**Kick-off: six-axis industrial robot arm, 200 kg payload**

Integrators who build welding and handling cells for metal plants keep asking us for a floor-mounted arm that carries a heavy gripper or weld gun. They order from our catalogue. Plan for 800 a year.

**Work**
- Payload 200 kg, its centre of mass up to 200 mm in front of the tool flange and 200 mm off its axis.
- The wrist centre works from 650 mm out to 2,250 mm from the vertical axis, in every direction round the foot, with no dead sector.
- At least 75°/s on the first three axes and 90°/s on the wrist axes. With full load at full reach, it turns from rest to 75°/s about the vertical axis within 0.5 s.
- Repeatability ±0.2 mm.

**Fits**
- Floor: eight M24 anchors on an 810 mm circle, in pairs 26° apart.
- Tools: ISO 9409-1-160-6-M10.
- Our existing cabinet: 400 V three-phase, six servo outputs, 24 V for brakes, position data over RS-485.
- A protected way to the tool for the customer's own lines, 55 mm clear.
- Every arm ships with our small spray nozzle (M16 × 1.5 thread) on the flange, for trying out paths.

**Conditions**
- Weld spatter, dust and coolant; IP65.
- At most 1,400 kg, for the hoists and raised floors in customers' halls.
- ISO 10218-1: it holds its load when power fails, and has mechanical limits on its main axes.
- Lubricant and routine wear parts are changed with the arm standing in its cell.

**Cost**
Works cost at most €22,000 without the cabinet. Processes and suppliers are open.

**Design reasoning**

**What 200 kg asks of each joint**

The load's centre lies 430 mm beyond the wrist centre (230 mm of hand, 200 mm of tool) and 200 mm off axis, so 474 mm away. A4 and A5 must hold 200 × 9.81 × 0.474 = 930 Nm, plus about 75 Nm for the head. A6 must hold 200 × 9.81 × 0.2 = 390 Nm.

For the larger joints I estimate 90 kg for the wrist, 150 kg for the forearm with its motors and 155 kg for the link arm. A3 then carries 3,090 Nm of payload at 1.575 m and about 1,070 Nm of dead weight, 4,160 Nm in all. A2, with both arms level, carries about 9,200 Nm. A1 carries no weight but turns about 2,800 kg m², so 75°/s in 0.5 s takes 7,300 Nm.

**Where the joints go**

A2 sits 350 mm forward and 750 mm up. A link arm of 1,050 mm and a forearm of 1,100 mm bring the wrist centre to 2,500 mm. With the link arm leaning back to -139° and the elbow folded to 155°, it comes in to 630 mm.

I considered driving the elbow by a parallel rod from the shoulder. That takes a 30 kg motor off the elbow and saves A2 about 310 Nm. But a rod has dead points 180° apart, which leaves perhaps 140° of useful travel, and stretched to folded takes 155° here. The A3 motor therefore sits on the elbow.

**Holding the arm up**

A 5 kW motor with a 237:1 reducer gives 5,400 Nm at A2, and the arm needs 9,200. A drive 1.7 times as large would cost motor, reducer and cabinet current. A counterweight giving 5,250 Nm on a 0.6 m lever would weigh 890 kg, which breaks the mass limit. A steel spring with the flat force I want, rising 4.6 kN over 190 mm, would need over a metre of preload.

A hydraulic cylinder on nitrogen does it. Its 70 mm bore and 35 mm rod leave 2,886 mm². At 90 to 106 bar it pulls 26 to 31 kN on a pin 176 mm from A2. With the link arm level the lever is 172 mm, so it gives about 5,250 Nm and leaves A2 about 3,950 Nm. Two 2.8 l accumulators take the 0.55 l of displaced oil.

The worst case moves elsewhere. With the link arm leaning back to its limit and the forearm reaching forward, the weights nearly cancel: about 340 Nm of theirs joins the cylinder's own 27.7 kN × 156 mm = 4,320 Nm. That makes 4,660 Nm, or about 4,700 Nm at the worst angle. That still fits the rating. A plug bursts at 160 bar. The cylinder's pull is then gone, so the A2 brake must hold 9,200 / 237 = 39 Nm at the motor, and some reserve because the weights are estimates. A brake matched to the motor's own 27 Nm would let the arm sink, so the motor is bought with one that holds 60 Nm.

**Turning past a full circle**

A motor on the A1 axis would reach 95 mm forward, and the shoulder drum starts at about 72 mm. So the motor stands 140 mm off the axis and drives a 6:1 spur pair into a 35:1 reducer.

A fixed stop always leaves a dead sector. Here a toggle hangs under the column, and a dog on the base swings it onto a buffer at about 187° either way. The controller stops at 185°.

**Driving the wrist from behind the elbow**

Three 12 kg motors at the wrist would add about 420 Nm to A3 and push it past its 4,400 Nm. They sit behind the elbow instead and drive three concentric shafts through the forearm. The outer tube turns A4. The inner two reach A5 and A6 through mitre gears and belts in the wrist.

The A3 shaft has to cross below these tubes, so A4 lies 55 mm above A3. That leaves 3 mm between the 30 mm shaft and the collar of the pulley on the outer tube. The price of this layout is coupling: turning A4 also turns A5 and A6 a little, and the controller must correct it.

**Six axes, two motors**

The cost limit decides this: one 27 Nm motor for A1 to A3, one 11 Nm motor for A4 to A6, and one reducer size for A1 and A2. After losses:

- A1: 12,000 Nm peak against 7,300 needed, plus about 1,000 for its own rotor and gears.
- A2: 5,400 Nm rated against 4,700.
- A3: 4,400 against 4,160, the tightest.
- A4 and A5: 1,300 against about 1,000.
- A6: 700 against 390.

The reducers are bought cycloidal units with their own main bearings, because repeatability needs little play and the bearings must take the overhung load. Fifteen M16 screws hold the A3 carrier. A steel ring spreads their heads over the aluminium, and three 16 mm spring pins add 3 × 85 kN × 83 mm = 21 kNm of ultimate shear against slip in a crash.

**Castings, bar and sheet at 800 a year**

Base and column are ductile iron, since their weight does not load A2 or A3. Forearm, wrist body and head are A356 aluminium, because iron at 2.6 times the density would use up the A3 margin. The link arm is too, which keeps mass and inertia down. All are sand-cast: patterns pay at 800 a year, and cores give closed boxes that weldments would need many seams for. The process asks for draft, 3 mm of machining stock and openings for the cores. In the link arm those openings are also the cable's way in and out. Its outer wall is 16 mm, thickening to about 31 mm at the upper mouth, where the box opens.

The wrist's shafts are turned 42CrMo4 with hardened, ground lands under the seals; the forearm's drive shafts are C45 tube. The A1 gears are hobbed and case-hardened 16MnCr5. Lids, hatches and sheet brackets are laser-cut; the belt cover and the motor shield are cast. Motors, reducers, mitre gears, belts, bearings and accumulators are bought.

**Lines that bend with the arm**

Six motor and six resolver cables leave a box on the base and roll in a loop between pedestal and drum as A1 turns. Those for A3 to A6 run inside the link arm and cross in front of the elbow, in a sector the link arm never sweeps. A board in the box turns the resolver signals into RS-485 data.

The customer's lines get a 72 mm corrugated hose outside the arm, which slides through a ring at the elbow. The nozzle screws into a small holder on the flange.

**Assembly and service**

The column goes onto the anchored base with its A1 reducer. Link arm and forearm are joined on a bench, where a nest takes the force of driving the pins, then hoisted onto A2 together. Counterbalance, bench-built wrist, wrist motors, harness and covers follow.

Every oil room has a filler and a drain. The motor belts come out to the rear once the wrist motors are off (their brakes go too, so the tool must be propped first), and the wrist belts lie under one cover. A sprung gauge pin at each joint finds zero.

**Check against the brief**

Two changes are still missing from the model below: the hose's way from base to column, and a seal under the wrist motors. They hold up the release.

- Payload: to be tested. The drives' torque suffices on five axes. A3 has 5% left on estimated weights, before the customer's own lines; it must be worked out from weighed parts, and above 4,400 Nm needs a stronger drive. The strength of reducer bearings, belts, wrist gears and castings is still to be calculated and proven.
- Working range: met, 630 to 2,500 mm against 650 to 2,250, and ±185° about the foot.
- Speed: met, 84 to 86°/s on the main axes (75 asked) and 100 to 184°/s on the wrist (90 asked).
- Start of turn: met by calculation. With about 400 kg m² for its own rotor and gears, 12,000 Nm turns 3,200 kg m² and reaches 75°/s in 0.35 s.
- Repeatability: to be tested. The spur pair has 0.24 mm of play, which is 0.24 / 120 / 35 × 2,500 = 0.14 mm at the wrist centre when A1 reverses, and no sensor sits on the output side. The reducers' own play must still be added.
- Anchors, tool flange and nozzle thread: met, with eight 26 mm holes in pairs 26° apart on 810 mm, six M10 on 160 mm, and M16 × 1.5.
- Cabinet: the connections match. Whether it gives A1 to A3 30 A peak each, and at 24 V the brakes 6.9 A and the resolver board 0.7 A, must be checked.
- Way for lines: not met yet. The hose is wide enough, 62 mm at its narrowest, in its end piece. But it starts on the column, so the lines need slack of their own round A1. A guided hose from base to column must close this gap over all 370° of A1; its room has to be worked out. The end piece, loose beside the wrist, bolts to the customer's tool, and the A5 and A6 travel that this leaves is still to be checked.
- Mass: met, 1,245 of 1,400 kg.
- IP65: to be tested, once the wrist motors and their slides are sealed to the forearm.
- Weld spatter and coolant: not shown. The TPU hose and rubber rod boot need a cover, or proof that they last.
- ISO 10218-1: to be tested. Every motor has a brake that holds without current; those of the wrist need 1,000 / 159 = 6.3 Nm, which their order must state. A1, A2, A3 and A5 have buffers; A4 and A6 rely on the controller. At 86°/s A1 brings ½ × 3,200 × 1.5² = 3,600 J to a 40 × 15 mm buffer, far more than its 19 cm³ can absorb. Toggle, pin and dog must take the rest, so the stops' strength must be calculated first, and a larger damper fitted if it falls short. Both A2 buffers are 40 mm long: the accumulators are close behind the link arm, and a 15 mm buffer at the rear would have little way in which to stop it. The longer one costs 25 / 228 = 0.11 rad, or 6.3°, so the controller stops A2 at -139°. With the A3 buffers crushed, I estimate 2° before the hose strap meets the link arm. A stop that has taken a crash at speed is replaced.
- Service in the cell: met for oil and belts. The A1 reducer and its seal need the column lifted. That is an overhaul: a reducer's seal is changed with the reducer, not as a routine wear part.
- Cost: not costed; quotes must be set against the €22,000. Two motor sizes, a shared reducer size, sand castings and catalogue gears serve it.

design.py (build123d, millimetres) builds the pieces and their assembly, and ends with product, the parts list, where each made piece names the folder of its shop programs. Its other words: bodies: what moves as one, the first standing still; joins: how the copies of a body hold; joints: a tree, each at 0 in the pose drawn; stops: copies that meet at the end of a range; loops: pins that close a linkage; couples: gears, screws, belts and cables; followers: pushed along until they touch; cables: drawn only; order: each copy with the way it comes from, and how far; show: about six seconds of the product at work; stands: false if it is held, hung or bolted down; mounted: what a wall, door or bench holds; pushed: stays until it is moved on; yearly: how many are made in a year; spec: the ratings, loads, sizes and flows of such a product; drives: what moves each axis; tools: tool points with their payload; harnesses: wires and cables with their ends, holds and runs, cut to length. Part 1 of 5:

FILE: design.py
"""Six-axis industrial robot for 200 kg: cycloidal joints, in-line wrist, hydropneumatic counterbalance."""

import math
from bisect import bisect
from collections import defaultdict
from functools import cache
from itertools import accumulate
from typing import NamedTuple

from build123d import *


# ---------------------------------------------------------------- axes and pose
A2_X, A2_Z = 350, 750
LINK, FORE, OFFSET, HAND = 1050, 1100, 55, 230
A1, A2, A3, A4, A5 = 90, -130, 149, -13, -66  # as parked; A2 is -90 upright, A3 is 0 stretched
RANGES = {"A1": (-185, 185), "A2": (-139, 0), "A3": (-119, 155), "A4": (-350, 350), "A5": (-125, 125), "A6": (-350, 350)}
POSE = {"A1": A1, "A2": A2, "A3": A3, "A4": A4, "A5": A5, "A6": 0}
ZERO = {"A1": 0, "A2": -90, "A3": 90, "A4": 0, "A5": 0, "A6": 0}  # where each zeroing gauge finds its notch
OVERRUN = 1  # degrees from the end of a range to its buffer
BUFFERED = {n: (RANGES[n][0] - OVERRUN, RANGES[n][1] + OVERRUN) for n in ("A2", "A3", "A5")}

# ---------------------------------------------------------------- shop sizes
STOCK = 3  # machining stock on castings
PLAY, TIGHT = 0.04, 0.02  # off a pilot, onto a pressed seat
SNUG, SLIP = 0.012, 0.01  # onto a bearing's shaft (k5), onto its bore (H6)
WIDE = 0.08  # onto a large pilot's seat, for the scatter of mill and lathe
LEAD = 0.6  # lead-in chamfer
GASKET_T, GASKET = 1.5, 1.2  # free and squeezed
PITCH = {3: 0.5, 4: 0.7, 5: 0.8, 6: 1, 8: 1.25, 10: 1.5, 12: 1.75, 16: 2, 20: 2.5, 24: 3}
CLEAR = {3: 3.4, 4: 4.5, 5: 5.5, 6: 6.6, 8: 9, 10: 11, 12: 13.5, 16: 17.5}
SINK = {5: 10, 6: 11, 8: 15, 10: 18, 12: 20, 16: 26}
CAP_HEAD = {3: (5.5, 2.5), 4: (7, 3), 5: (8.5, 4), 6: (10, 5), 8: (13, 6), 10: (16, 8), 12: (18, 10), 16: (24, 14)}  # ISO 4762 head, key
KEY_W, KEY_SUNK, KEY_HUB = 5, 3, 2.3  # DIN 6885 A 5 x 5, as deep as the wrist's thin-walled shafts allow
KEY_L, LONG_KEY_L = 16, 25  # under the pressed gears; in pulleys and plug joints
A3_SPLINE, A5_SPLINE, SPLINE_L, SPLINE_PLAY, RUN_OUT = (1, 22), (0.8, 19), 22, 0.03, 9  # involute splines: module, teeth
WHEEL_KEY = (12, 8, 45, 5)  # DIN 6885 A: width, height, length, depth in the shaft
SHAFT_CLIPS = {17: (16.2, 1, 1.1, 2.3), 40: (37.5, 1.75, 1.85, 4.4), 50: (47, 2, 2.15, 5.1)}  # DIN 471: groove, thickness, groove's width, ring's width
BORE_CLIPS = {30: (31.4, 1.2, 1.3, 3), 68: (71, 2.5, 2.65, 6.1), 90: (93.5, 3, 3.15, 7.6)}  # DIN 472
BUFFER_L, PAD_BUFFER_L, STUD_L = 40, 10, 9  # polyurethane buffers on M8 studs
SHORT_BUFFER_L = 15  # where the way is short: before the A1 toggle would leave its dog, and the link arm meet the hose strap

# ---------------------------------------------------------------- base (its rear is -x)
FOOT_R, FOOT_H, PAD_R, PAD_W, PAD_H = 425, 20, 440, 262, 40
ANCHOR_R, ANCHOR_SPREAD, ANCHOR_D = 405, 13, 26  # eight M24 anchors
DRUM_R, DRUM_T, DRUM_Z, DRUM_TOP, BAND_Z = 348, 4.76, 70, 418, 388
FLOOR_Z, A1_Z = 100, 285  # floor of the cable room, face of the A1 carrier
ENTRY_Y, ENTRY_Z, ENTRY_D = 80, 144, 56  # way of the harness out of the box
BOX_FRONT, BOX_DEPTH, BOX_W, BOX_H, BOX_WALL = -366, 190, 300, 230, 7
LID_T = 4.76
GLAND_W, GLAND_T, BUNDLE_D = 76, 12, 35  # the box's cable gland
DRUM_SEAMS, DRUM_SWEEP = {"Front drum": 298.1, "Rear drum": 118.1}, 179.8  # where each half begins
DRUM_SCREWS = {"Front drum": (305, 45, 111), "Rear drum": (125, 225, 291)}

# ---------------------------------------------------------------- column
DISC_R, DISC_Z, DISC_TOP = 426, 424, 444
SHOULDER_R, SHOULDER_NEAR, SHOULDER_FAR = 277, -52, 206
A2_Y = -50  # face of the A2 carrier
FLANGE_Y, A2_MOTOR_Y = 140, 186  # motor flange and motor of A2
MODULE, PINION_TEETH, WHEEL_TEETH = 2, 20, 120  # spur stage of A1
A1_MOTOR_TURN, A1_MOTOR_Z, WHEEL_Z, WHEEL_W, WHEEL_HUB = 125, 560, 459, 22, 50
END_CAP_T = 7  # shuts the anvil's way through the A1 and A6 carriers
HORN_Y, HORN_W = -112, 72
PIVOT_X, PIVOT_Z, BALANCE_Y = -405, 710, -160
TOGGLE_TURN, TOGGLE_R, TOGGLE_Z, TOGGLE_T = 243.5, 254, 372, 38.1  # the A1 stop hangs on the skirt, where the cable loop never comes
TOGGLE_SWING, TOGGLE_W, TOGGLE_L, TOGGLE_ARM, TOGGLE_PIN = 45, 48, 150, 62, (25, 90)
DOG_R, DOG_Z, DOG_W = 280, 284, 60  # the base's dog swings the toggle onto a buffer, 187 degrees either way
SEGMENT_TURN, SEGMENT_ENDS, SEGMENT_R, SEGMENT_T = -75, (30, -36), (204, 249), 38.1  # the A2 stop on the reducer's ring; its front and its rear end

# ---------------------------------------------------------------- link arm (x toward the elbow, z to its rear)
LINK_IN, LINK_OUT, LINK_WALL = -47, -310, 16
HUB_R, HEAD_R, WAIST = (197, 136), (172, 84), 12  # radii on the inner and the outer plane
HUB_FLOOR, HEAD_FLOOR, A3_Y = -104, -228, -195
CRANK = (-15, 175)  # the counterbalance's pin
STOP_R, STOP_W, STOP_Y, STOP_FACE = 182, 44, -163, -137  # the A3 stop on its inner face
HEEL_R, RELIEF_Y = 246, -90  # the heel that meets the A2 buffers; the rest of the inner face passes over them
PLATE_X, PLATE_SIZE = 562, (122, 112)
MOUTH_CORNER, WINDOW_CORNER = 25, 35  # radii in the corners of the upper mouth and of the rod's window
BEAD_X, BEAD_WALL = (640, 880), 36  # over this stretch the outer wall thickens inward to the upper mouth

# ---------------------------------------------------------------- forearm (x along A4, the elbow OFFSET below the origin)
REAR_X, FRONT_X, FORE_WALL, FORE_DRAFT, STACK = -95, 550, 13, 0.075, 175  # STACK: pitch of the wrist motors
FORE_ROWS = [(REAR_X - STOCK, -258, 262, -88, 88, 7, 0), (20, -232, 256, -96, 96, 6, 0), (150, -188, 216, -100, 100, 5, 0), (290, -142, 170, -100, 100, 3.8, 0),
             (420, -110, 126, -98, 98, 2.8, 0), (500, -98, 102, -96, 96, 2.2, 0), (FRONT_X + STOCK, -96, 96, -96, 96, 2, 0)]
A3_MOTOR_Y, WEB_X, WEB_RIM = 105, 22, 8
SLIDE_T, SLIDE_TRAVEL = 9.53, 5  # the plates on which the belt motors slide to tension their belts
JACK_Y, JACK_L, SLIDE_SHOULDER = 79, 40, 28  # a jack screw pushes each slide outward
HATCH_Y, HATCH_D, HATCH_BORE, HATCH_T = 97, 88, 58, 3.04  # a hatch over each motor belt
FREE_SECTOR = 18  # the direction from the elbow that the link arm never sweeps
LUG_FOOT, LUG_BACK, LUG_TOP, LUG_RIB = 90, 134, 184, 20  # the A3 stop's lug, from the arm's plane, and the ribs that tie its ends to the side wall
STRAP_R, STRAP_Y, STRAP_W, STRAP_T, STRAP_END, PAD_Y = 300, -339, 116, 9.53, 30, -108
COVER_Y = -129
HOUSING_R, HOUSING_FLOOR, HOUSING_PILOT = 108, 32, 110

# ---------------------------------------------------------------- wrist (origin at the wrist centre)
ROOT_X, APEX_X = -344, -220  # face of the A4 carrier; where the mitre gears' axes meet
WRIST_ROWS = [(ROOT_X - STOCK, -86, 86, -86, 86, 2, 0), (-300, -112, 98, -86, 86, 2.6, 0), (-220, -134, 122, -88, 88, 3.4, 0), (-120, -140, 154, -86, 86, 4.5, 0),
              (-20, -140, 160, -79, 79, 6, 0), (79, -140, 160, -79, 79, 6, 0)]
FORK_GAP = (-96, 120)
POCKET_Y, SEAM_Y, COVER_TOP, COVER_R, COVER_END, COVER_RIM = -118, -165, -200, 82, -305, 18
BARREL_R, NOSE_R, THROAT_GAP = 116, 97, 107
FLANGE_D, FLANGE_PCD, FLANGE_BORE, FLANGE_T = 200, 160, 100, 22  # ISO 9409-1-160-6-M10

# Places along each wrist shaft, from the apex of its gear
GEAR_S, BEARING_S, COLLAR_S, PULLEY_S, SHAFT_END = 33, (56, 109), (118, 128), (131, 161), 155
LONG_HOLLOW, LONG_INNER = 340, 372
INNER_S, INNER_SEAL_S, SEAL_S, NEEDLE_W = 36.5, 51, 107, 14  # the inner shaft's fixed bearing, the backs of both oil seals, the needle bearing
BELT_PITCH, BELT_W, PULLEY_W, WRIST_TEETH, REAR_TEETH = 5, 20, 24, 48, 56  # HTD 5M
A6_BELT_X, A4_BELT_X, PULLEY_LIP = -74, -46, 2
ROLLER_D, ROLLER_X, ROLLER_PIVOT = 52, 36, (9, 4.4)  # the wrist belts' eccentric tension rollers

# ---------------------------------------------------------------- counterbalance (x from the rear pivot)
BORE_D, TUBE_D, ROD_D = 70, 88.9, 35
BOTTOM_X, BOTTOM_T, BLOCK_X, BLOCK_T, BLOCK_W = 58, 38.1, 346, 50, 104  # the square blocks at the barrel's ends
SPIGOT_D, SPIGOT_L, TIE_PITCH, GLAND_FLANGE = 84, 11, 76, 16
TUBE_X = (BOTTOM_X + BOTTOM_T - SPIGOT_L, BLOCK_X + SPIGOT_L)
BOTTLE_Y, BOTTLE_Z, BOTTLE_R, BOTTLE_L, BOTTLE_NECK = 81, 142, 79, 234, 28
BOW_X, BOW_TOP, BOW_END, BOW_W, BOW_T, BOW_BENDS = 92, 226, 240, 80, 3.04, (4, 40)  # the guard over the accumulators
ROD_L, PISTON_L, PISTON_THREAD = 484, 48, 28  # from the eye's centre to the piston's back; the rod ends in a blind hole
PISTON_SEAL, GUIDE_RINGS, GUIDE_W, GUIDE_T = 20, (4, 34), 9.7, 1.5  # places from the piston's back
OIL_BAR = (90, 106)  # with the link arm upright and level, on 80 bar of nitrogen

# ---------------------------------------------------------------- zeroing gauges: a probe presses the sprung pin down while the notch passes
GAUGE_REACH, GAUGE_H, GAUGE_NOSE, GAUGE_FLOOR, GAUGE_SPRING, PIN_D = 30, 20, 22, 4, 12, 4
HOLDER_H, HOLDER_L, HOLDER_W = 16, 84, 19.05  # the arms that carry those of A4 and A6

HOSE_D, HOSE_RIB = 72, 15


# ================================================================ frames and features
def frame(at, z=(0, 0, 1), x=None):
    return Plane(at, x_dir=x or ((0, 1, 0) if abs(z[0]) > 0.9 else (1, 0, 0)), z_dir=z).location


def point(at, *p):
    return tuple(round(v, 4) for v in (at * Pos(*p or (0, 0, 0))).position)


def way(at, *v):
    return tuple(round(c, 7) for c in ((at * Pos(*v or (0, 0, 1))).position - at.position).normalized())


def polar(r, angle):
    return r * math.cos(math.radians(angle)), r * math.sin(math.radians(angle))


def circle_of(pcd, count, start=0.0):
    return tuple(polar(pcd / 2, start + 360 * k / count) for k in range(count))


def groups_of(pcd, groups, count, pitch, start=0.0):
    return tuple(polar(pcd / 2, start + 360 * g / groups + pitch * (k - (count - 1) / 2)) for g in range(groups) for k in range(count))


def corners_of(w, h):
    return (w / 2, h / 2), (-w / 2, h / 2), (-w / 2, -h / 2), (w / 2, -h / 2)


X, Y, Z, BACK, RIGHT, DOWN = (1, 0, 0), (0, 1, 0), (0, 0, 1), (-1, 0, 0), (0, -1, 0), (0, 0, -1)
UP = (Align.CENTER, Align.CENTER, Align.MIN)
OVER = Rot(180, 0, 0)
SIDE = frame((0, 0, 0), RIGHT)  # x and z as seen from the robot's right; heights run along -y


class Drill(NamedTuple):
    """A hole from z = 0 of its frame down. With thread, d is the thread's size and thread its length. flat: a spot face; cone: with the drill's point."""
    at: Location
    d: float
    depth: float
    thread: float = 0
    pitch: float = 0
    reamed: bool = False
    flat: bool = False
    cone: bool = False

    @property
    def core(self):
        return round(self.d - (self.pitch or PITCH[self.d]) + 0.001, 1) if self.thread else self.d


class Seat(NamedTuple):
    """A milled face or bore whose floor is z = 0 of its frame. open: the diameter that is already free; island: a boss left standing;
    span: stretches the circle to a rounded rectangle; fit: a finished wall with a lead-in at its mouth; undercut: a groove in a bore."""
    at: Location
    d: float
    height: float
    open: float = 0
    fit: bool = False
    span: tuple = (0, 0)
    island: float = 0
    undercut: bool = False


class Bolts(NamedTuple):
    """A pattern of cap screws. z = 0 of the frame is the tapped face; the heads bear grip above it."""
    at: Location
    spots: tuple
    d: int
    length: float
    grip: float

    def heads(self):
        return [self.at * Pos(x, y, self.grip) for x, y in self.spots]

    def clear(self, past=1.0):
        return [Drill(at, CLEAR[self.d], self.grip + past) for at in self.heads()]

    def sunk(self, height, d=None):
        return [Seat(at, d or SINK[self.d], height) for at in self.heads()]

    def tapped(self):
        thread = self.length - self.grip + 2 * PITCH[self.d]
        return [Drill(self.at * Pos(x, y, 0), self.d, thread + 2.5 * PITCH[self.d], thread) for x, y in self.spots]

    def within(self, at):
        return self._replace(at=at * self.at)


def spot_face(at, d, height=STOCK + 1):
    return Drill(at * Pos(0, 0, height), d, height, flat=True)


def own(place, features):
    """Features given in the product's frame, as the piece at that place sees them."""
    return [f._replace(at=place.inverse() * f.at) for f in features]


# ---------------------------------------------------------------- bought drive units
class Reducer(NamedTuple):
    """A two-stage cycloidal reducer. z = 0 is the carrier's face; all else lies below it."""
    name: str
    flange: float
    body: float
    carrier: float
    length: float
    nose: float
    lip: float
    ring: Bolts
    out: Bolts
    crank: float
    shaft: float
    wheel: float
    ratio: int
    kg: float
    oil: tuple = ()  # angles of the oil plugs in its flange
    dowel: tuple = ()  # diameter and length of the three spring dowels in its carrier

    @property
    def seat(self):
        return -self.nose - self.lip

    def ports(self):
        return [Rot(0, 0, angle) * frame((self.flange / 2 - 3, 0, self.seat + self.lip / 2), X) for angle in self.oil]

    def dowels(self):
        return [Rot(0, 0, 120 * k) * Pos(math.hypot(*self.out.spots[0]), 0, 0) for k in range(3) if self.dowel]


RING_PCD = 456
RING_500 = Bolts(Pos(0, 0, -45), groups_of(RING_PCD, 8, 3, 12.5, 4), 16, 55, 23)
R1 = Reducer("A1", 500, 420, 380, 150, 5, 40, RING_500, Bolts(Location(), groups_of(324, 3, 6, 11, 60), 16, 60, 32), 80, 40, 20, 35, 108, (26.5,))
R2 = R1._replace(name="A2", ring=RING_500._replace(spots=circle_of(RING_PCD, 24, SEGMENT_TURN - 22.5)), out=Bolts(OVER, groups_of(324, 3, 6, 11, 60), 16, 180, 150), ratio=237, oil=())
A3_RING_T, A5_RING_T = 6.35, 4.76  # steel rings between the carriers' screw heads and the aluminium
R3 = Reducer("A3", 300, 246, 220, 110, 5, 30, Bolts(Pos(0, 0, -35), circle_of(274, 18, 10), 12, 40, 17), Bolts(Location(), groups_of(166, 3, 5, 19, 60), 16, 60, 33 + A3_RING_T), 44, 30, 14, 211, 31,
             (100, 280), (16, 40))
R4 = Reducer("A4", 216, 180, 156, 105, 40, 20, Bolts(Pos(0, 0, -60), groups_of(198, 6, 3, 13, 30), 8, 35, 20), Bolts(OVER, groups_of(138, 3, 4, 15, 60), 8, 120, 105), 49, 60, 12, 159, 13)
R5 = Reducer("A5", 226, 180, 150, 62, 14, 20, Bolts(Pos(0, 0, -34), circle_of(206, 16, 11.25), 8, 35, 20), Bolts(Location(), groups_of(120, 3, 4, 19, 60), 10, 45, 26 + A5_RING_T), 40, 28, 9, 159, 10,
             dowel=(10, 32))
R6 = Reducer("A6", 194, 156, 136, 70, 3, 20, Bolts(Pos(0, 0, -23), circle_of(174, 16), 6, 25, 13), Bolts(Location(), groups_of(118, 3, 3, 20, 60), 8, 25, 12), 44, 40, 9, 89, 8)


class Motor(NamedTuple):
    """A servomotor with brake and resolver. z = 0 is its flange, the shaft points up, the sockets lie toward +x."""
    name: str
    sold_as: str
    square: float
    length: float
    pilot: float
    bolts: Bolts
    shaft: float
    reach: float
    key: float
    centre: int
    kg: float


BIG = Motor("Main motor", "AC servomotor 400 V 5 kW, 27 Nm, 72 Nm peak, 3500 rpm, 24 V brake holding 60 Nm, resolver", 190, 310, 180, Bolts(OVER, circle_of(215, 4, 45), 12, 35, 15), 32, 58, 10, 12, 30)
SMALL = Motor("Wrist motor", "AC servomotor 400 V 2.8 kW, 11 Nm, 28 Nm peak, 3000 rpm, 24 V brake, resolver", 134, 186, 110, Bolts(OVER, circle_of(145, 4, 45), 8, 25, 12), 24, 74, 8, 8, 12)

# ---------------------------------------------------------------- the links' frames, as parked
BASE = Rot(0, 0, -A1)
COLUMN = Location()
ARM = Pos(A2_X, 0, A2_Z) * Rot(0, A2, 0)
ELBOW = ARM * Pos(LINK, 0, 0) * Rot(0, A3, 0)
FOREARM = ELBOW * Pos(0, 0, OFFSET)
WRIST = FOREARM * Pos(FORE, 0, 0) * Rot(A4, 0, 0)
HEAD = WRIST * Rot(0, A5, 0)
TOOL = HEAD * frame((HAND, 0, 0), X, Z)

AT = {  # the reducers' carriers
    "A1": frame((0, 0, A1_Z), DOWN),
    "A2": frame((A2_X, A2_Y, A2_Z), RIGHT),
    "A3": ELBOW * frame((0, A3_Y, 0), RIGHT),
    "A4": FOREARM * frame((FORE + ROOT_X, 0, 0), X),
    "A5": HEAD * frame((0, FORK_GAP[1], 0), Y),
    "A6": TOOL * Pos(0, 0, -FLANGE_T),
}
OUT = {n: AT[n] * Rot(0, 0, turn) for n, turn in (("A1", A1), ("A2", -A2), ("A3", A3), ("A4", A4), ("A5", -A5), ("A6", 0))}
TURNS = {"A1": COLUMN, "A2": ARM * OVER * SIDE, "A3": ELBOW * OVER * SIDE, "A4": AT["A4"], "A5": WRIST * OVER * SIDE, "A6": TOOL}  # z is the joint's axis


def swung(n, angle):
    """The move that takes a joint from where it is parked to that angle."""
    return TURNS[n] * Rot(0, 0, angle - POSE[n]) * TURNS[n].inverse()


RING = {r.name: r.ring.within(AT[r.name]) for r in (R1, R2, R3, R4, R5, R6)}
CARRIER = {r.name: r.out.within(OUT[r.name]) for r in (R1, R2, R3, R4, R5, R6)}
MOTOR_AT = {
    "A1": frame((*polar(MODULE * (PINION_TEETH + WHEEL_TEETH) / 2, A1_MOTOR_TURN), A1_MOTOR_Z), DOWN, BACK),
    "A2": frame((A2_X, A2_MOTOR_Y, A2_Z), RIGHT, BACK),
    "A3": ELBOW * frame((0, A3_MOTOR_Y, 0), RIGHT, Z),
    **{n: FOREARM * frame((REAR_X - SLIDE_T * bool(z), 0, z), X) for n, z in (("A4", STACK), ("A5", 0), ("A6", -STACK))},
}
MOTOR_OF = {"A1": BIG, "A2": BIG, "A3": BIG, "A4": SMALL, "A5": SMALL, "A6": SMALL}
WASHER_T = 1.6
SLIDE_BOLTS = {n: Bolts(MOTOR_AT[n] * Pos(0, 0, SLIDE_T) * OVER * Rot(0, 0, turn), ((76, 44), (-76, 44), (-40, -79), (40, -79)), 8, 25, SLIDE_T + WASHER_T) for n, turn in (("A4", 180), ("A6", 0))}
MOTOR_BOLTS = {n: m.bolts.within(MOTOR_AT[n])._replace(length=20 if n in SLIDE_BOLTS else m.bolts.length) for n, m in MOTOR_OF.items()}
WHEEL_AT = Pos(0, 0, WHEEL_Z) * Rot(0, 0, A1_MOTOR_TURN)
PINION_AT = MOTOR_AT["A1"] * Rot(0, 0, 180 / PINION_TEETH - A1_MOTOR_TURN)
PINION_BOLT = Bolts(PINION_AT * Pos(0, 0, BIG.reach), ((0, 0),), 12, 50, A1_MOTOR_Z - WHEEL_Z - BIG.reach - 12)
MOTOR_FLANGE = frame((A2_X, FLANGE_Y, A2_Z), Y)
MOTOR_FLANGE_BOLTS = Bolts(MOTOR_FLANGE, circle_of(384, 12, 15), 8, 30, 16)
HOUSING = FOREARM * frame((FRONT_X, 0, 0), X)
HOUSING_BOLTS = Bolts(HOUSING, circle_of(144, 16), 10, 55, HOUSING_FLOOR)

ROOT = WRIST * frame((APEX_X, 0, 0), BACK, Y)
CROSS = WRIST * frame((APEX_X, 0, 0), RIGHT, Z)
AXLE = WRIST * frame((0, 0, 0), RIGHT, Z)
ALONG = FOREARM * frame((0, 0, 0), X)
SPINE = ALONG * Rot(0, 0, A4)
NOSE = HEAD * frame((0, 0, 0), X, Z)
CARTRIDGE_BOLTS = Bolts(Pos(0, 0, COLLAR_S[0]), circle_of(106, 4), 5, 16, 4.5)
COVER_SPOTS = (*((x, s * 72) for x in (-240, -171, -102, -33) for s in (1, -1)), polar(72, 60), (72, 0), polar(72, -60), (-294, 34), (-294, -34))
COVER = WRIST * frame((0, SEAM_Y - GASKET, 0), RIGHT)
COVER_BOLTS = Bolts(COVER * Pos(0, 0, -GASKET), COVER_SPOTS, 6, 30, 18 + GASKET)
ROLLER_Z = WRIST_TEETH * BELT_PITCH / (2 * math.pi) - 2.3 - ROLLER_D / 2  # on the tips of the belt's teeth
ROLLER_BOLTS = [Bolts(WRIST * frame((APEX_X / 2 - side * (ROLLER_X - ROLLER_PIVOT[0]), 1 - s, ROLLER_Z + ROLLER_PIVOT[1]), RIGHT, (-side * ROLLER_PIVOT[0], 0, -ROLLER_PIVOT[1])), ((0, 0),), 8, 30, 17)
                for side, s in zip((1, -1), PULLEY_S)]  # x points to the roller's centre
THROAT = [WRIST * Rot(0, -s * BUFFERED["A5"][1], 0) * frame((156, 0, s * THROAT_GAP), (0, 0, -s)) for s in (1, -1)]  # seats of the A5 buffers
A3_BUFFERS = [ARM * frame((LINK - STOP_R, STOP_Y, s * STOP_W / 2), (0, 0, s)) for s in (1, -1)]
SEGMENT = AT["A2"] * Pos(0, 0, -R2.nose) * Rot(0, 0, SEGMENT_TURN)
SEGMENT_BOLTS = RING["A2"]._replace(spots=R2.ring.spots[:4], length=90, grip=58)
SEGMENT_DOWELS = [SEGMENT * Pos(*polar(RING_PCD / 2, s * 15), 0) for s in (1, -1)]
A2_BUFFERS = [SEGMENT * Rot(0, 0, end) * frame((RING_PCD / 2, 0, 21), (0, s, 0)) for s, end in zip((1, -1), SEGMENT_ENDS)]
TOGGLE = Rot(0, 0, TOGGLE_TURN) * frame((TOGGLE_R, 0, TOGGLE_Z), X)  # y up
A1_BUFFERS = [Rot(0, 0, TOGGLE_TURN) * frame((TOGGLE_R + 26, s * TOGGLE_ARM, DISC_Z), DOWN) for s in (1, -1)]
JACKS = [FOREARM * frame((REAR_X - 6, JACK_Y, s * (STACK + SLIDE_SHOULDER - JACK_L)), (0, 0, -s)) for s in (1, -1)]
HATCHES = [FOREARM * frame((x, HATCH_Y, z), Y) for x, z in ((-40, 105), (-44, -204))]
HATCH_BOLTS = Bolts(Location(), circle_of(74, 4, 45), 5, 12, HATCH_T + GASKET)
NOZZLE_BOLTS = Bolts(TOOL * Pos(0, 0, -8), circle_of(44, 3), 5, 16, 8)

BOX = BASE * frame((BOX_FRONT - BOX_DEPTH, 0, PAD_H + BOX_H / 2), BACK, Y) * Rot(0, 0, 180)  # z = 0 at the lid, y up
BOX_BOLTS = Bolts(BASE * Pos(BOX_FRONT - 72, 0, PAD_H), corners_of(70, BOX_W + 34), 8, 25, 12)
LID_BOLTS = Bolts(BOX, (*corners_of(BOX_W - 28, BOX_H - 28), (0, BOX_H / 2 - 10), (0, 10 - BOX_H / 2)), 5, 16, LID_T + GASKET)
LID = BOX * Pos(0, 0, GASKET)
ENTRY = (-ENTRY_Y, ENTRY_Z - PAD_H - BOX_H / 2)
CABLE_GLAND = BOX * Pos(*ENTRY, -BOX_DEPTH) * OVER
CABLE_GLAND_BOLTS = Bolts(CABLE_GLAND, corners_of(60, 60), 5, 16, 7)
POWER_BOLTS = Bolts(LID * Pos(*ENTRY, LID_T), corners_of(32, 130), 4, 10, 5.5)  # size 24 B bulkhead housing
DATA_BOLTS = Bolts(LID * Pos(60, -70, LID_T), corners_of(19.8, 19.8), 3, 8, 3.5)  # M23 flange socket
BOARD_SIZE, BOARD_T = (120, 150), 1.6
BOARD = BOX * Pos(58, 0, 22 - BOX_DEPTH)
BOARD_PLUGS = [*((-42, 58 - 22 * k) for k in range(6)), (2, -66)]  # pin 1 of the resolver plugs and of the data plug
BOARD_BOLTS = Bolts(BOARD, corners_of(BOARD_SIZE[0] - 10, BOARD_SIZE[1] - 10) + ((BOARD_SIZE[0] / 2 - 5, 0), (5 - BOARD_SIZE[0] / 2, 0)), 3, 8, BOARD_T)
DRUM_BOLTS = {half: [Bolts(BASE * Rot(0, 0, a) * frame((DRUM_R, 0, DRUM_Z + 15), X), ((0, 0),), 6, 12, DRUM_T) for a in angles] for half, angles in DRUM_SCREWS.items()}
EARTH_BOLTS = Bolts(BOX * Pos(ENTRY[0], 64, 22 - BOX_DEPTH), ((-14, 0), (42, 0)), 6, 12, 1)  # each clamps one ring terminal
LINK_EARTH = Bolts(ARM * frame((-22, -215, 98), RIGHT), ((0, 0),), 6, 12, 1)  # in the open lower mouth

CRANK_AT = point(ARM, CRANK[0], BALANCE_Y, CRANK[1])
BALANCE_L = math.hypot(CRANK_AT[0] - PIVOT_X, CRANK_AT[2] - PIVOT_Z)
CYLINDER = Pos(PIVOT_X, BALANCE_Y, PIVOT_Z) * Rot(0, math.degrees(math.atan2(PIVOT_Z - CRANK_AT[2], CRANK_AT[0] - PIVOT_X)), 0)
ROD = CYLINDER * Pos(BALANCE_L, 0, 0)
BLOCK = CYLINDER * frame((BLOCK_X, 0, 0), X)  # x across, y up
GLAND = BLOCK * Pos(0, 0, BLOCK_T)
TIES = corners_of(TIE_PITCH, TIE_PITCH)
PORT_Z, PORT_X, YOKE_T, YOKE_TOP = 22, BLOCK_W / 2 - 2, 38, BOTTLE_Z + 22  # the oil ways' plane in the manifold, its spot faces, and its yoke for the accumulators
PLUGS = [BLOCK * frame((0, YOKE_TOP - 2, PORT_Z), Y), BLOCK * frame((-BOTTLE_Y - 28, BOTTLE_Z, PORT_Z), BACK), BLOCK * frame((BOTTLE_Y + 28, BOTTLE_Z, PORT_Z), X),
         BLOCK * frame((-PORT_X, 66, PORT_Z), BACK)]
GAUGE = BLOCK * frame((-PORT_X, 0, PORT_Z), BACK)
AXIS = CYLINDER * frame((0, 0, 0), X)
BREATHER = AXIS * frame((0, -PORT_X, 73), RIGHT)  # vents the room behind the piston downward
NIPPLE = CYLINDER * Pos(0, 0, 60)
BOW_BOLTS = Bolts(CYLINDER * Pos(74, 0, BLOCK_W / 2), ((0, 20), (0, -20)), 6, 12, BOW_T)
PIVOT = frame((PIVOT_X, HORN_Y, PIVOT_Z), RIGHT)
EYE_W = 2 * (HORN_Y - BALANCE_Y)
PIVOT_BOLTS = [Bolts(PIVOT * Pos(0, 0, 1 - HORN_W) * OVER, ((0, 0),), 12, 30, 7), Bolts(PIVOT * Pos(0, 0, EYE_W), ((0, 0),), 12, 30, 6)]
CRANK_PIN = ARM * frame((CRANK[0], -286, CRANK[1]), RIGHT)
CRANK_BOLTS = Bolts(CRANK_PIN, circle_of(54, 3), 6, 20, 7)
OIL_PLUGS = {  # each oil room has a filler and a drain; those of A3 and the drain of A1 are in their reducers
    "Column": [Pos(20, -140, 512)], "Motor flange": [MOTOR_FLANGE * Pos(0, s * 156, 16) for s in (1, -1)],
    "Wrist housing": [HOUSING * Rot(0, 0, turn) * frame((HOUSING_R - 3, 0, 50), X) for turn in (0, -90)],
    "Wrist body": [WRIST * frame((APEX_X, 132, s * 49), Y) for s in (1, -1)], "Wrist head": [HEAD * Pos(0, 44, BARREL_R - 3)]}
DRAIN_VALVE = HEAD * frame((0, 44, 3 - BARREL_R), DOWN)
GAUGE_HOLDERS = {"A4": FOREARM * frame((FORE + ROOT_X + 7 - HOLDER_L, HOUSING_R - 2, 0), Y), "A6": HEAD * frame((HAND - 10 - HOLDER_L, FLANGE_D / 2 + GAUGE_REACH - HOLDER_H, 0), Y)}
HOLDER_BOLTS = Bolts(Location(), ((-10, 0), (10, 0)), 5, 20, 11)
EAR_TURN, EAR_R = 105, 312  # the ear on the shoulder drum that carries the gauge of A2
ZERO_GAUGES = {
    "A1": Pos(*polar(380, 140), DISC_TOP + 4), "A2": Pos(A2_X, -26, A2_Z) * Rot(0, -EAR_TURN, 0) * frame((EAR_R, 0, 0), Y), "A3": ELBOW * frame((0, STOP_FACE + GAUGE_REACH, -210), Y),
    "A5": WRIST * frame((-88, FORK_GAP[1] - R5.nose + GAUGE_REACH, 0), Y), **{n: at * Pos(HOLDER_L, 0, HOLDER_H) for n, at in GAUGE_HOLDERS.items()}}
GAUGE_HOLES = {n: Drill(at, 10, 29, 14, 1) for n, at in ZERO_GAUGES.items()}
NOTCHES = {n: Drill((swung(n, ZERO[n]) if n in ("A1", "A3") else swung(n, ZERO[n]).inverse()) * at * Pos(0, 0, -GAUGE_REACH), 6, 0.5, cone=True) for n, at in ZERO_GAUGES.items()}
ZERO_POST = Pos(*point(NOTCHES["A1"].at)[:2], DRUM_Z - 4)
ZERO_POST_H = point(NOTCHES["A1"].at)[2] - point(ZERO_POST)[2]
POST_HOLE = Drill(ZERO_POST, 16, 33, 28)


def stud_holes(buffers):
    return [Drill(at, 8, STUD_L + 5.5, STUD_L + 2.5) for at in buffers]


def dowel_holes(r):
    """Through the link that is screwed to that reducer's carrier."""
    return [Drill(OUT[r.name] * at * Pos(0, 0, r.out.grip), r.dowel[0], r.out.grip + 1) for at in r.dowels()]


# Hose and cable clamps: z is up from the foot, the hose runs along x
HOSE_LIFT, CABLE_LIFT = 62, 30
HOSE_FOOT = Bolts(Location(), ((0, 58), (0, -58)), 8, 25, 12)
CABLE_FOOT = Bolts(Location(), ((0, 33), (0, -33)), 6, 20, 8)
STRAP = ELBOW * Rot(0, -FREE_SECTOR, 0)
STRAP_BOLTS = Bolts(STRAP * frame((STRAP_R + 48, PAD_Y, 0), RIGHT), corners_of(26, 56), 8, 25, STRAP_T)
SWIVEL_BOLTS = Bolts(STRAP * frame((STRAP_END + 16, STRAP_Y - STRAP_T, 0), RIGHT), ((0, 28), (0, -28)), 8, 20, 11)
HOSE_RING = STRAP * Pos(-122, -386, 0)
SHELF = Pos(-30, -332, 472)  # top of the plate under the double clamp
SHELF_T = 7.94
SHELF_BOLTS = Bolts(SHELF * Pos(0, 0, -SHELF_T), ((0, 48), (0, -48)), 10, 25, SHELF_T)
POST = FOREARM * frame((FRONT_X + 56, 0, 0), (0, math.sin(math.radians(18)), math.cos(math.radians(18)))) * Pos(0, 0, HOUSING_R - 10)
POST_H = 336
POST_BOLTS = Bolts(POST, ((0, 36), (0, -36)), 8, 25, 12)
HOSE_CLAMPS = {"disc 1": SHELF * Pos(-44, 0, 0), "disc 2": SHELF * Pos(44, 0, 0), "link": ARM * frame((360, LINK_OUT - 3, 22), RIGHT) * Rot(0, 0, 14),
               "post": POST * Pos(109, 0, POST_H) * Rot(0, 14, 0)}
CABLE_CLAMPS = {
    "floor": BASE * Rot(0, 0, 128) * Pos(292, 0, FLOOR_Z + 4) * Rot(0, 0, -90),
    "under": Rot(0, 0, 128) * Pos(298, 0, DISC_Z - 30) * Rot(180, 0, -90),
    "riser": Pos(-225, -190, DISC_TOP + 30) * Rot(0, 0, -40),
    "disc": Pos(205, -262, DISC_TOP + 4),
    "rear": Pos(-110, 300, DISC_TOP + 4) * Rot(0, 0, 10),
    "strap": STRAP * frame((200, STRAP_Y, 0), Y),
    "top": FOREARM * Pos(60, 0, 252) * Rot(0, 0, 90),
}


def through(clamp, at):
    return [point(at.inverse() * HOSE_CLAMPS[clamp], x, 0, HOSE_LIFT) for x in (-22, 0, 22)]


HOSES = {
    "Column hose": ("column", COLUMN, [*through("disc 1", COLUMN), *through("disc 2", COLUMN), (110, -348, 536), (210, -384, 556), (300, -418, 606)]),
    "Link hose": ("link arm", ARM, [(96, -412, -36), (200, -392, -22), *through("link", ARM), (530, -375, 64), (740, -376, 110)]),
    "Forearm hose": ("forearm", FOREARM, [*(point(FOREARM.inverse() * HOSE_RING, x, 0, z) for x, z in ((2, -30), (0, 0))), (-84, -384, -8), (20, -386, 42), (180, -392, 74), (335, -372, 94), (450, -290, 110), (520, -200, 165),
                                          (555, -110, 245), (575, -10, 350), (622, 104, 452), *through("post", FOREARM), (826, 108, 420), (872, 20, 338), (878, -90, 255), (840, -180, 195), (780, -240, 155),
                                          (700, -290, 115), (640, -330, 85), (576, -392, 21), (543, -438, -50), (524, -474, -110)]),
}
WEAR_RINGS = (0.812, 0.885, 0.931, 0.967)  # how far along the forearm's hose
HOSE_TIES = (0.58, 0.72)  # and along the column's
LINK_CLAMPS = {n: Bolts(ARM * frame((x, LINK_OUT + LINK_WALL, 0), RIGHT), ((0, 33), (0, -33)), 6, 20, LINK_WALL - 7)
               for n, x in (("wall", 130), ("waist", PLATE_X))}  # screwed through the wall; the second lies under the plate
PLATE_BOLTS = Bolts(ARM * frame((PLATE_X, LINK_OUT - 2, 0), RIGHT), corners_of(96, 86), 6, 10, 1.9)
GUARD_BOLTS = Bolts(FOREARM * frame((0, COVER_Y, 0), RIGHT), ((24, 184), (222, 106)), 6, 16, 4.76)
SHIELD_BOLTS = Bolts(FOREARM * frame((REAR_X, 0, 0), BACK, RIGHT), ((22, 288), (-22, 288), (22, -257), (-22, -257)), 8, 30, 14)


# ================================================================ modelling helpers
def outline(corners):
    """A flat face through corners (x, y) or (x, y, radius)."""
    turn = sum(a[0] * b[1] - b[0] * a[1] for a, b in zip(corners, [*corners[1:], corners[0]]))
    with BuildSketch() as sketch:
        Polygon(*[c[:2] for c in (corners if turn > 0 else corners[::-1])], align=None)
        for c in corners:
            if len(c) > 2:
                fillet(sketch.vertices().sort_by_distance((*c[:2], 0))[0], c[2])
    return sketch.sketch


def oblong(w, h, r):
    with BuildSketch() as sketch:
        if max(w, h) - 2 * r < 1e-6:
            Circle(r)
        elif min(w, h) - 2 * r < 1e-6:
            SlotOverall(max(w, h), min(w, h), rotation=0 if w > h else 90)
        else:
            RectangleRounded(w, h, r)
    return sketch.sketch


def slab(face, z0, z1, at=Location(), edge=0):
    """The face extruded from z0 to z1 of a frame, its upper edge rounded."""
    with BuildPart() as part:
        extrude(Pos(0, 0, z0) * face, amount=z1 - z0, dir=Z)
        if edge:
            fillet(part.edges().group_by(Axis.Z)[-1], edge)
    return at * part.part


def spun(corners, at=Location()):
    """Corners (r, z) revolved about z of a frame."""
    with BuildPart() as part:
        revolve(Plane.XZ * outline(corners), Axis.Z)
    return at * part.part


def tube(outer, inner, z0, z1, at=Location()):
    return spun([(inner / 2, z0), (outer / 2, z0), (outer / 2, z1), (inner / 2, z1)], at)


def boss(d, z0, z1, at=Location()):
    """A cast boss that widens toward its root z0."""
    return spun([(0, z0), (d / 2 + abs(z1 - z0) * 0.04, z0), (d / 2, z1), (0, z1)], at)


def block(x0, x1, y0, y1, z0, z1, at=Location()):
    return slab(outline([(x0, y0), (x1, y0), (x1, y1), (x0, y1)]), z0, z1, at)


def tapered(low, z0, high, z1, at=Location(), edge=0):
    with BuildPart() as part:
        loft([Pos(0, 0, z0) * low, Pos(0, 0, z1) * high], ruled=True)
        if edge:
            fillet(part.edges().group_by(Axis.Z)[-1 if z1 > z0 else 0], edge)
    return at * part.part


def pad(w, h, z0, z1, at=Location(), r=10):
    """A cast pad with draft."""
    grow = abs(z1 - z0) * 0.04
    return tapered(oblong(w + 2 * grow, h + 2 * grow, r + grow), z0, oblong(w, h, r), z1, at)


def broken(corners, size=0.5):
    """A turned profile (r, z), anticlockwise, with a lead-in chamfer on every square outside corner."""
    out = []
    for a, b, c in zip([corners[-1], *corners], corners, [*corners[1:], corners[0]]):
        u, v = Vector(*b) - Vector(*a), Vector(*c) - Vector(*b)
        if b[0] > 0 and u.normalized().cross(v.normalized()).Z > 0.99 and min(u.length, v.length) > 2.4 * size:
            out += [tuple(Vector(*b) - u.normalized() * size)[:2], tuple(Vector(*b) + v.normalized() * size)[:2]]
        else:
            out.append(b)
    return out


@cache
def cutter(f):
    if isinstance(f, Drill) and f.cone:
        return spun([(0, -f.depth - 0.3 * f.d), (f.d / 2, -f.depth), (f.d / 2, 0.4), (0, 0.4)])
    if isinstance(f, Drill):
        steps = [(f.core / 2, -f.depth), (f.core / 2, -f.thread), (f.d / 2, -f.thread)] if f.thread else [(f.d / 2, -f.depth)]
        return spun([(0, -f.depth), *steps, (f.d / 2, 0.4), (0, 0.4)])
    if any(f.span):
        return slab(oblong(f.span[0] + f.d, f.span[1] + f.d, f.d / 2), 0, f.height)
    mouth = [(f.d / 2, f.height - LEAD), (f.d / 2 + LEAD + 0.2, f.height + 0.2)] if f.fit else [(f.d / 2, f.height)]
    return spun([(f.island / 2, 0), (f.d / 2, 0), *mouth, (f.island / 2, mouth[-1][1])])


def machined(blank, features):
    """The blank with its seats milled, then its holes drilled and tapped."""
    with BuildPart() as part:
        add(blank)
        for f in features:
            if isinstance(f, Seat) and f.d > 30:
                add(f.at * cutter(f._replace(at=None)), mode=Mode.SUBTRACT)
        for kind in (Seat, Drill):
            if cuts := [f.at * cutter(f._replace(at=None)) for f in features if isinstance(f, kind) and (kind is Drill or f.d <= 30)]:
                add(cuts, mode=Mode.SUBTRACT)
    return part.part


def cast(skin, cores):
    with BuildPart() as part:
        add(skin)
        for core in cores:
            add(core, mode=Mode.SUBTRACT)
    return part.part


def key_at(d, s, sunk=KEY_SUNK):
    """Where a parallel key lies in a shaft along z: on +x, centred at s."""
    return frame((d / 2 - sunk, 0, s), X, Z)


def keyway(d, s, width=KEY_W, length=KEY_L, sunk=KEY_SUNK):
    return Seat(key_at(d, s, sunk), width - TIGHT, sunk + 1, span=(length - width + 0.1, 0))  # P9


def long_keyway(d, s):
    return keyway(d, s, length=LONG_KEY_L)


def clip_groove(d, s, side=1):
    """The groove for a shaft circlip that bears on a face at s, from above or (side -1) from below."""
    groove, _, width, _ = SHAFT_CLIPS[d]
    return (groove / 2, d / 2 + 0.5, *sorted((s, s + side * width)))


def set_screw_at(shaft, s, length, side=Y):
    """The top of a set screw whose tip bears on a shaft along z."""
    return frame(Vector(side) * (shaft / 2 + length) + (0, 0, s), side, Z)


def keyed_bore(d, z0, z1, key=KEY_W):
    with BuildPart() as part:
        add(tube(d, 0, z0, z1))
        add(block(0, d / 2 + (KEY_HUB if key == KEY_W else 3.3), -key / 2 - 0.01, key / 2 + 0.01, z0, z1))
    return part.part


def section(x, y0, y1, z0, z1, n, mid, slope):
    """The outline across X at x. n: 2 an ellipse, 6 nearly square. Both halves lean in from mid by slope, the draft."""
    y, half, edges = (y0 + y1) / 2, (y1 - y0) / 2, []
    for high in (z1 - mid, z0 - mid):
        lean = min(slope * abs(high), 0.6 * half)
        turns = [k * math.pi / 400 for k in range(401)]
        rise = [abs(math.sin(t)) ** (2 / n) if 0 < k < 400 else 0 for k, t in enumerate(turns)]
        fine = [Vector(x, y + (half - lean * r) * math.copysign(abs(math.cos(t)) ** (2 / n), math.cos(t)), mid + high * r) for t, r in zip(turns, rise)]
        run = [0, *accumulate((b - a).length for a, b in zip(fine, fine[1:]))]
        spots = [(bisect(run, s := run[-1] * k / 12) - 1, s) for k in range(1, 12)]
        points = [fine[0], *(fine[i] + (fine[i + 1] - fine[i]) * ((s - run[i]) / (run[i + 1] - run[i])) for i, s in spots), fine[-1]]
        ways = [Vector(0, -lean, sign * high).normalized() * (run[-1] / 12) for sign in (1, -1)]
        edges.append(Edge.make_spline(points, ways, parameters=list(range(13)), scale=False))
    return Wire(edges)


def even(rows, count):
    """Rows at even steps, on curves that pass through the given ones and never overshoot them."""
    steps = [math.hypot(b[0] - a[0], max(abs(v - u) for u, v in zip(a[1:5], b[1:5]))) for a, b in zip(rows, rows[1:])]
    rates = [[(v - u) / h for u, v in zip(a, b)] for a, b, h in zip(rows, rows[1:], steps)]
    slopes = [rates[0], *([2 * p * q / (p + q) if p * q > 0 else 0 for p, q in zip(a, b)] for a, b in zip(rates, rates[1:])), rates[-1]]
    out = []
    for i in range(count):
        s, k = i * sum(steps) / (count - 1), 0
        while k < len(steps) - 1 and s > steps[k]:
            s, k = s - steps[k], k + 1
        t, h = s / steps[k], steps[k]
        out.append([(1 + 2 * t) * (1 - t) ** 2 * a + t * (1 - t) ** 2 * h * p + t * t * (3 - 2 * t) * b + t * t * (t - 1) * h * q for a, b, p, q in zip(rows[k], rows[k + 1], slopes[k], slopes[k + 1])])
    return out


def flowing(rows, at=Plane.XY, draft=0.035, count=12):
    """A smooth solid along X through rows (x, y0, y1, z0, z1, n, mid), with draft from mid."""
    return Solid.make_loft([at * section(*r, draft) for r in even(rows, count)])


# ================================================================ castings: each is its skin, less its cores, then machined
ANCHORS = [polar(ANCHOR_R, 45 + 90 * k + s * ANCHOR_SPREAD) for k in range(4) for s in (1, -1)]
DOG = Rot(0, 0, TOGGLE_TURN + 180)
WINDOWS = (0, 90, 270)


def anchor_pad(inset):
    side, out = PAD_W / 2 - inset, PAD_R - inset
    return outline([(324, -side, 8), (out - 16, -side, 12), (out + 2, 0, 400), (out - 16, side, 12), (324, side, 8)])


@cache
def base_skin():
    with BuildPart() as part:
        add(spun([(0, -STOCK), (FOOT_R, -STOCK), (FOOT_R - 2, FOOT_H, 6), (366, FOOT_H + 2, 10), (DRUM_R + 8, DRUM_Z + 2), (DRUM_R + 2, FLOOR_Z, 3), (240, FLOOR_Z + 2, 20),
                  (208, A1_Z + 3 + STOCK, 2), (0, A1_Z + 3 + STOCK)]))
        for k in range(4):  # anchor pads, each with a sloping rib between its holes
            turn = Rot(0, 0, 45 + 90 * k)
            add(tapered(anchor_pad(0), -STOCK, anchor_pad(2), PAD_H + 2, turn, 4))
            add(tapered(Pos(378, 0) * oblong(100, 118, 8), PAD_H - 4, Pos(356, 0) * oblong(56, 108, 6), DRUM_Z - 4, turn))
        add(pad(126, BOX_W + 64, -STOCK, PAD_H + STOCK, Pos(BOX_FRONT - 58, 0, 0)))  # shelf for the connector box
        add(boss(84, -12, STOCK, BASE.inverse() * CABLE_CLAMPS["floor"]))
        add(boss(40, -30, STOCK, BASE.inverse() * ZERO_POST))
        with BuildPart():  # the dog, bevelled to the toggle's full swing
            half = DOG_W / 2
            add(slab(outline([(-half, 150), (half, 150), (half, DOG_Z - 10), (half - 10, DOG_Z), (10 - half, DOG_Z), (-half, DOG_Z - 10)]), 200, DOG_R, DOG * frame((0, 0, 0), X)))
            add(slab(outline([(214, 140), (300, 140), (300, 276)]), -DOG_W, DOG_W, DOG * SIDE), mode=Mode.SUBTRACT)
    return part.part


@cache
def base_cores():
    with BuildPart() as part:  # the hollow under floor and pedestal
        add(spun([(0, -40), (318, -40), (322, -STOCK), (318, FLOOR_Z - 20, 12), (222, FLOOR_Z - 18, 24), (188, A1_Z - 32 - STOCK, 4), (120, A1_Z - 32 - STOCK, 4), (116, A1_Z + 40), (0, A1_Z + 40)]))
        for turn in WINDOWS:  # windows between the pads
            add(slab(oblong(176, 38, 8), 290, 390, Rot(0, 0, turn) * frame((0, 0, 43), X)))
    return [part.part]


BASE_CUTS = [
    Seat(OVER, 2 * PAD_R + 16, STOCK + 1, open=630), Seat(Pos(BOX_FRONT - 80, 0, 0) * OVER, 24, STOCK + 1, span=(70, BOX_W + 52)),
    Seat(Pos(0, 0, A1_Z - 32) * OVER, 358, STOCK + 1, open=236),
    Seat(Pos(0, 0, A1_Z + 3), 424, STOCK + 1, open=230),
    Seat(Pos(0, 0, A1_Z), R1.carrier + WIDE, 3, open=230, fit=True),
    Seat(Pos(0, 0, DRUM_Z), 2 * DRUM_R + 26, FLOOR_Z - DRUM_Z + 2, island=2 * DRUM_R - 0.2),
    Seat(Pos(BOX_FRONT - 64, 0, PAD_H), 20, STOCK + 1, span=(112, BOX_W + 56)),
    *(f for x, y in ANCHORS for f in (Seat(Pos(x, y, PAD_H), 48, 4), Drill(Pos(x, y, PAD_H), ANCHOR_D, PAD_H + 1))),
    *own(BASE, [*CARRIER["A1"].clear(), *BOX_BOLTS.tapped(), *(h for half in DRUM_BOLTS.values() for b in half for h in b.tapped()),
                Seat(CABLE_CLAMPS["floor"], 88, STOCK + 1), *CABLE_FOOT.within(CABLE_CLAMPS["floor"]).tapped(), Seat(ZERO_POST, 42, STOCK + 1), POST_HOLE]),
    *(Drill(Pos(*polar(392, turn), FOOT_H + 2), 8, FOOT_H + 6) for turn in WINDOWS),
]


def make_base():
    return machined(cast(base_skin(), base_cores()), BASE_CUTS)

SHOULDER = frame((A2_X, 0, A2_Z), Y)
SKIRT_Z = A1_Z - R1.seat
HARNESS_HATCH = Rot(0, 0, 166) * Pos(298, 0, 0)


@cache
def column_skin():
    with BuildPart() as part:
        # skirt round the A1 reducer, disc with its thin rim, and the dome over the centre wheel
        add(spun([(0, SKIRT_Z - STOCK), (249, SKIRT_Z - STOCK), (252, DISC_Z, 8), (DISC_R, DISC_Z), (DISC_R - 0.5, DISC_Z + 14, 4), (388, DISC_Z + 15, 6), (378, DISC_TOP, 6), (240, DISC_TOP, 16),
                  (222, 504, 24), (58, 507, 8), (54, 540, 20), (0, 540)]))
        # shoulder drum, and the saddle that carries it
        add(spun([(0, SHOULDER_NEAR), (268, SHOULDER_NEAR, 6), (SHOULDER_R + 2, 110, 400), (SHOULDER_R - 4.3, SHOULDER_FAR, 12), (0, SHOULDER_FAR)], SHOULDER))
        add(tapered(outline([(60, -120, 30), (300, -150, 50), (404, -40, 50), (372, 190, 50), (60, 270, 30)]), DISC_TOP - 8,
                    outline([(84, -34, 14), (300, -38, 40), (520, -34, 20), (520, 170, 20), (84, 170, 14)]), 590))
        add(slab(outline([(30, 490), (200, 490), (200, 900), (112, 860)]), -168, 30, SIDE))
        for angle in (51, -31):  # lugs on the drum's rim
            add(tapered(oblong(50, 126, 12), 255, Pos(0, 8) * oblong(30, 92, 10), 312, Pos(A2_X, 24, A2_Z) * Rot(0, 90 - angle, 0), 8))
        # rear horn with the counterbalance's pivot
        horn = outline([(-402, DISC_Z + 8), (92, DISC_Z + 8), (92, 640), (-60, 628, 200), (-340, 690), (-428, 690)])
        add(slab(horn, -HORN_Y - HORN_W + 8, -HORN_Y - 8, SIDE))
        add(spun([(0, -HORN_W - STOCK), (54, -HORN_W - STOCK), (58, -HORN_W / 2), (54, STOCK), (0, STOCK)], PIVOT))
        add(pad(196, 196, A1_MOTOR_Z - DISC_TOP + 4, -STOCK, MOTOR_AT["A1"], 24))
        for at, d in ((CABLE_CLAMPS["under"], 84), (CABLE_CLAMPS["riser"], 88), (CABLE_CLAMPS["disc"], 88), (CABLE_CLAMPS["rear"], 88), (ZERO_GAUGES["A1"], 28), *((h * Pos(0, 0, -SHELF_T), 28) for h in SHELF_BOLTS.heads())):
            add(boss(d, -abs(at.position.Z - DISC_Z - 10), STOCK, at))
        add(boss(36, -16, STOCK, OIL_PLUGS["Column"][0]))
        add(slab(outline([(-48, -34), (18, -16, 12), (18, 16, 12), (-48, 34)]), -22, STOCK, ZERO_GAUGES["A2"]))
        for r in (TOGGLE_R - 12, TOGGLE_R + TOGGLE_T + 12):  # the toggle's cheeks
            add(tapered(oblong(32, 66, 8), DISC_Z + 2, oblong(28, 60, 8), TOGGLE_Z - 32, Rot(0, 0, TOGGLE_TURN) * Pos(r, 0, 0), 6))
        add(slab(outline([(225, DISC_TOP - 8), (404, DISC_TOP - 8), (404, DISC_TOP + 4, 4), (225, 478)]), -9, 9, Rot(0, 0, -42) * SIDE))  # rib on the disc
    return part.part


@cache
def column_cores():
    gears = spun([(0, SKIRT_Z - 40), (R1.body / 2 - STOCK, SKIRT_Z - 40), (R1.body / 2 - STOCK, SKIRT_Z + 20), (214, SKIRT_Z + 26), (214, 440, 8), (204, 486, 16), (41, 488, 6), (39, 516, 6), (26, 524, 6), (0, 524)])
    shoulder = spun([(0, -160), (R2.flange / 2 + 3, -160), (R2.flange / 2 + 3, A2_Y - R2.seat - STOCK), (R2.body / 2 - STOCK, A2_Y - R2.seat - STOCK), (R2.body / 2 - STOCK, 15), (214, 21), (214, 48, 6), (252, 52, 14),
                     (252, 112, 14), (181 - STOCK, 116, 4), (181 - STOCK, FLANGE_Y + STOCK), (222, FLANGE_Y + STOCK, 10), (230, SHOULDER_FAR + 40), (0, SHOULDER_FAR + 40)], SHOULDER)
    window = slab(outline([(-348, 486, 20), (-226, 486, 20), (-190, 560, 20), (-200, 600, 16), (-374, 630, 20)]), 20, 130, SIDE)
    hatch = slab(oblong(74, 170, 36), DISC_Z - 20, DISC_TOP + 20, HARNESS_HATCH)
    pocket = slab(outline([(262, 452, 8), (350, 452, 8), (372, 478, 6), (250, 492, 8)]), -300, 200, SIDE)
    with BuildPart() as saddle:  # cored out from the far side
        add(slab(outline([(48, 462, 8), (240, 462, 8), (240, 760), (92, 760), (48, 540, 20)]), -300, 8, SIDE))
        add(tube(2 * SHOULDER_R, 0, -100, 400, SHOULDER), mode=Mode.SUBTRACT)
        add(spun([(0, 400), (244, 400), (222, 506, 24), (0, 508)]), mode=Mode.SUBTRACT)
    well = spun([(0, -30), (45, -30), (45, 22, 4), (76, 24, 8), (78, 90), (0, 90)], MOTOR_AT["A1"])
    return [gears, well, shoulder, window, hatch, pocket, saddle.part, tube(45 - 2 * STOCK, 0, -HORN_W - 30, 30, PIVOT)]


COLUMN_CUTS = [
    Seat(AT["A1"] * Pos(0, 0, R1.seat), 506, STOCK + 1, open=410),
    Seat(AT["A1"] * Pos(0, 0, R1.seat - 26), R1.body + WIDE, 26, open=412, fit=True),
    Seat(AT["A2"] * Pos(0, 0, R2.seat), R2.flange + 3, STOCK + 1, open=410),
    Seat(AT["A2"] * Pos(0, 0, R2.seat - 26), R2.body + WIDE, 26, open=412, fit=True),
    Seat(MOTOR_FLANGE, 412, STOCK + 1, open=352),
    Seat(MOTOR_FLANGE * Pos(0, 0, -27), 362 + WIDE, 27, open=354, fit=True),
    Seat(MOTOR_AT["A1"] * OVER, 40, STOCK + 1, span=(162, 162)),
    Seat(MOTOR_AT["A1"] * OVER * Pos(0, 0, -5), BIG.pilot + WIDE, 5, open=88, fit=True),
    Seat(PIVOT, 116, STOCK + 1), Seat(PIVOT * Pos(0, 0, -HORN_W) * OVER, 116, STOCK + 1), Seat(PIVOT * Pos(0, 0, -HORN_W - 0.5), 45, HORN_W + 0.5, fit=True),
    *RING["A1"].tapped(), *RING["A2"].tapped(), *MOTOR_FLANGE_BOLTS.tapped(), *MOTOR_BOLTS["A1"].tapped(),
    *(f for n in ("under", "riser", "disc", "rear") for f in (Seat(CABLE_CLAMPS[n], 86 if n == "under" else 92, STOCK + 1), *CABLE_FOOT.within(CABLE_CLAMPS[n]).tapped())),
    *(Seat(h * Pos(0, 0, -SHELF_T), 32, STOCK + 1) for h in SHELF_BOLTS.heads()), *SHELF_BOLTS.tapped(),
    Seat(OIL_PLUGS["Column"][0], 40, STOCK + 1), Drill(OIL_PLUGS["Column"][0], 16, 34, 30, 1.5),
    Seat(ZERO_GAUGES["A1"], 32, STOCK + 1), spot_face(ZERO_GAUGES["A2"], 24), GAUGE_HOLES["A1"], GAUGE_HOLES["A2"],
    Seat(Rot(0, 0, TOGGLE_TURN) * frame((TOGGLE_R + TOGGLE_T / 2, 0, DISC_Z - 1), DOWN), 20, 88, span=(TOGGLE_T - 19.6, 70)),
    Drill(TOGGLE * Pos(0, 0, 72), TOGGLE_PIN[0], TOGGLE_PIN[1] + 5, reamed=True), *stud_holes(A1_BUFFERS),
]


def make_column():
    return machined(cast(column_skin(), column_cores()), COLUMN_CUTS)


def link_outline(y, wall=0):
    """The link arm's waisted flank at depth y: two circles joined by hollow arcs."""
    t = (y - LINK_IN) / (LINK_OUT - LINK_IN)
    hub, head = (a + (b - a) * t - wall for a, b in (HUB_R, HEAD_R))
    flank = LINK ** 2 / (8 * WAIST)
    x = (LINK ** 2 + (flank + hub) ** 2 - (flank + head) ** 2) / (2 * LINK)
    centre, elbow = Vector(x, math.sqrt((flank + hub) ** 2 - x * x)), Vector(LINK, 0)
    a, b = centre.normalized() * hub, elbow + (centre - elbow).normalized() * head
    m = centre + ((a + b) / 2 - centre).normalized() * flank
    with BuildSketch() as sketch:
        with BuildLine():
            ThreePointArc((a.X, -a.Y), (m.X, -m.Y), (b.X, -b.Y))
            ThreePointArc((b.X, -b.Y), (LINK + head, 0), b)
            ThreePointArc(b, m, a)
            ThreePointArc(a, (-hub, 0), (a.X, -a.Y))
        make_face()
    return sketch.sketch


LINK_BELLY = [(205, LINK_IN + 1), (300, -92, 200), (430, -122, 400), (760, -142, 100), (836, A3_Y + 3 + STOCK, 30), (1300, A3_Y + 3 + STOCK)]  # the inner face, (x, y)
CRANK_LUG = [(CRANK[0] - 50, CRANK[1] - 52, 40), (CRANK[0] - 50, CRANK[1] + 62, 46), (40, CRANK[1] + 40, 60), (190, 110), (60, 100)]
LUG_WEB = [(CRANK[0] - 50, CRANK[1]), (CRANK[0] - 50, 92, 24), (20, 92, 12), (20, CRANK[1])]  # ties the lug to the hub, under the rod's eye
HEEL_FACES = [[point(ARM.inverse() * swung("A2", end).inverse() * at, x, 0, BUFFER_L)[::2] for x in (-60, HEEL_R - RING_PCD / 2)]
              for at, end in zip(A2_BUFFERS, BUFFERED["A2"][::-1])]


def link_body():
    return tapered(link_outline(LINK_IN + STOCK), -LINK_IN - STOCK, link_outline(LINK_OUT), -LINK_OUT, SIDE, 26)


def link_hollow(wall=0):
    """The rear flank is drawn in, so that it clears the accumulators with the A2 buffer pressed"""
    return slab(outline([(190, 200 - wall), (305, 116 - wall, 150 + wall), (560, 102 - wall, 150 + wall), (730, 190 - wall), (730, 260), (190, 260)]), -270, 60, Pos(0, -290, 0) * Rot(1.5, 0, 0) * SIDE)
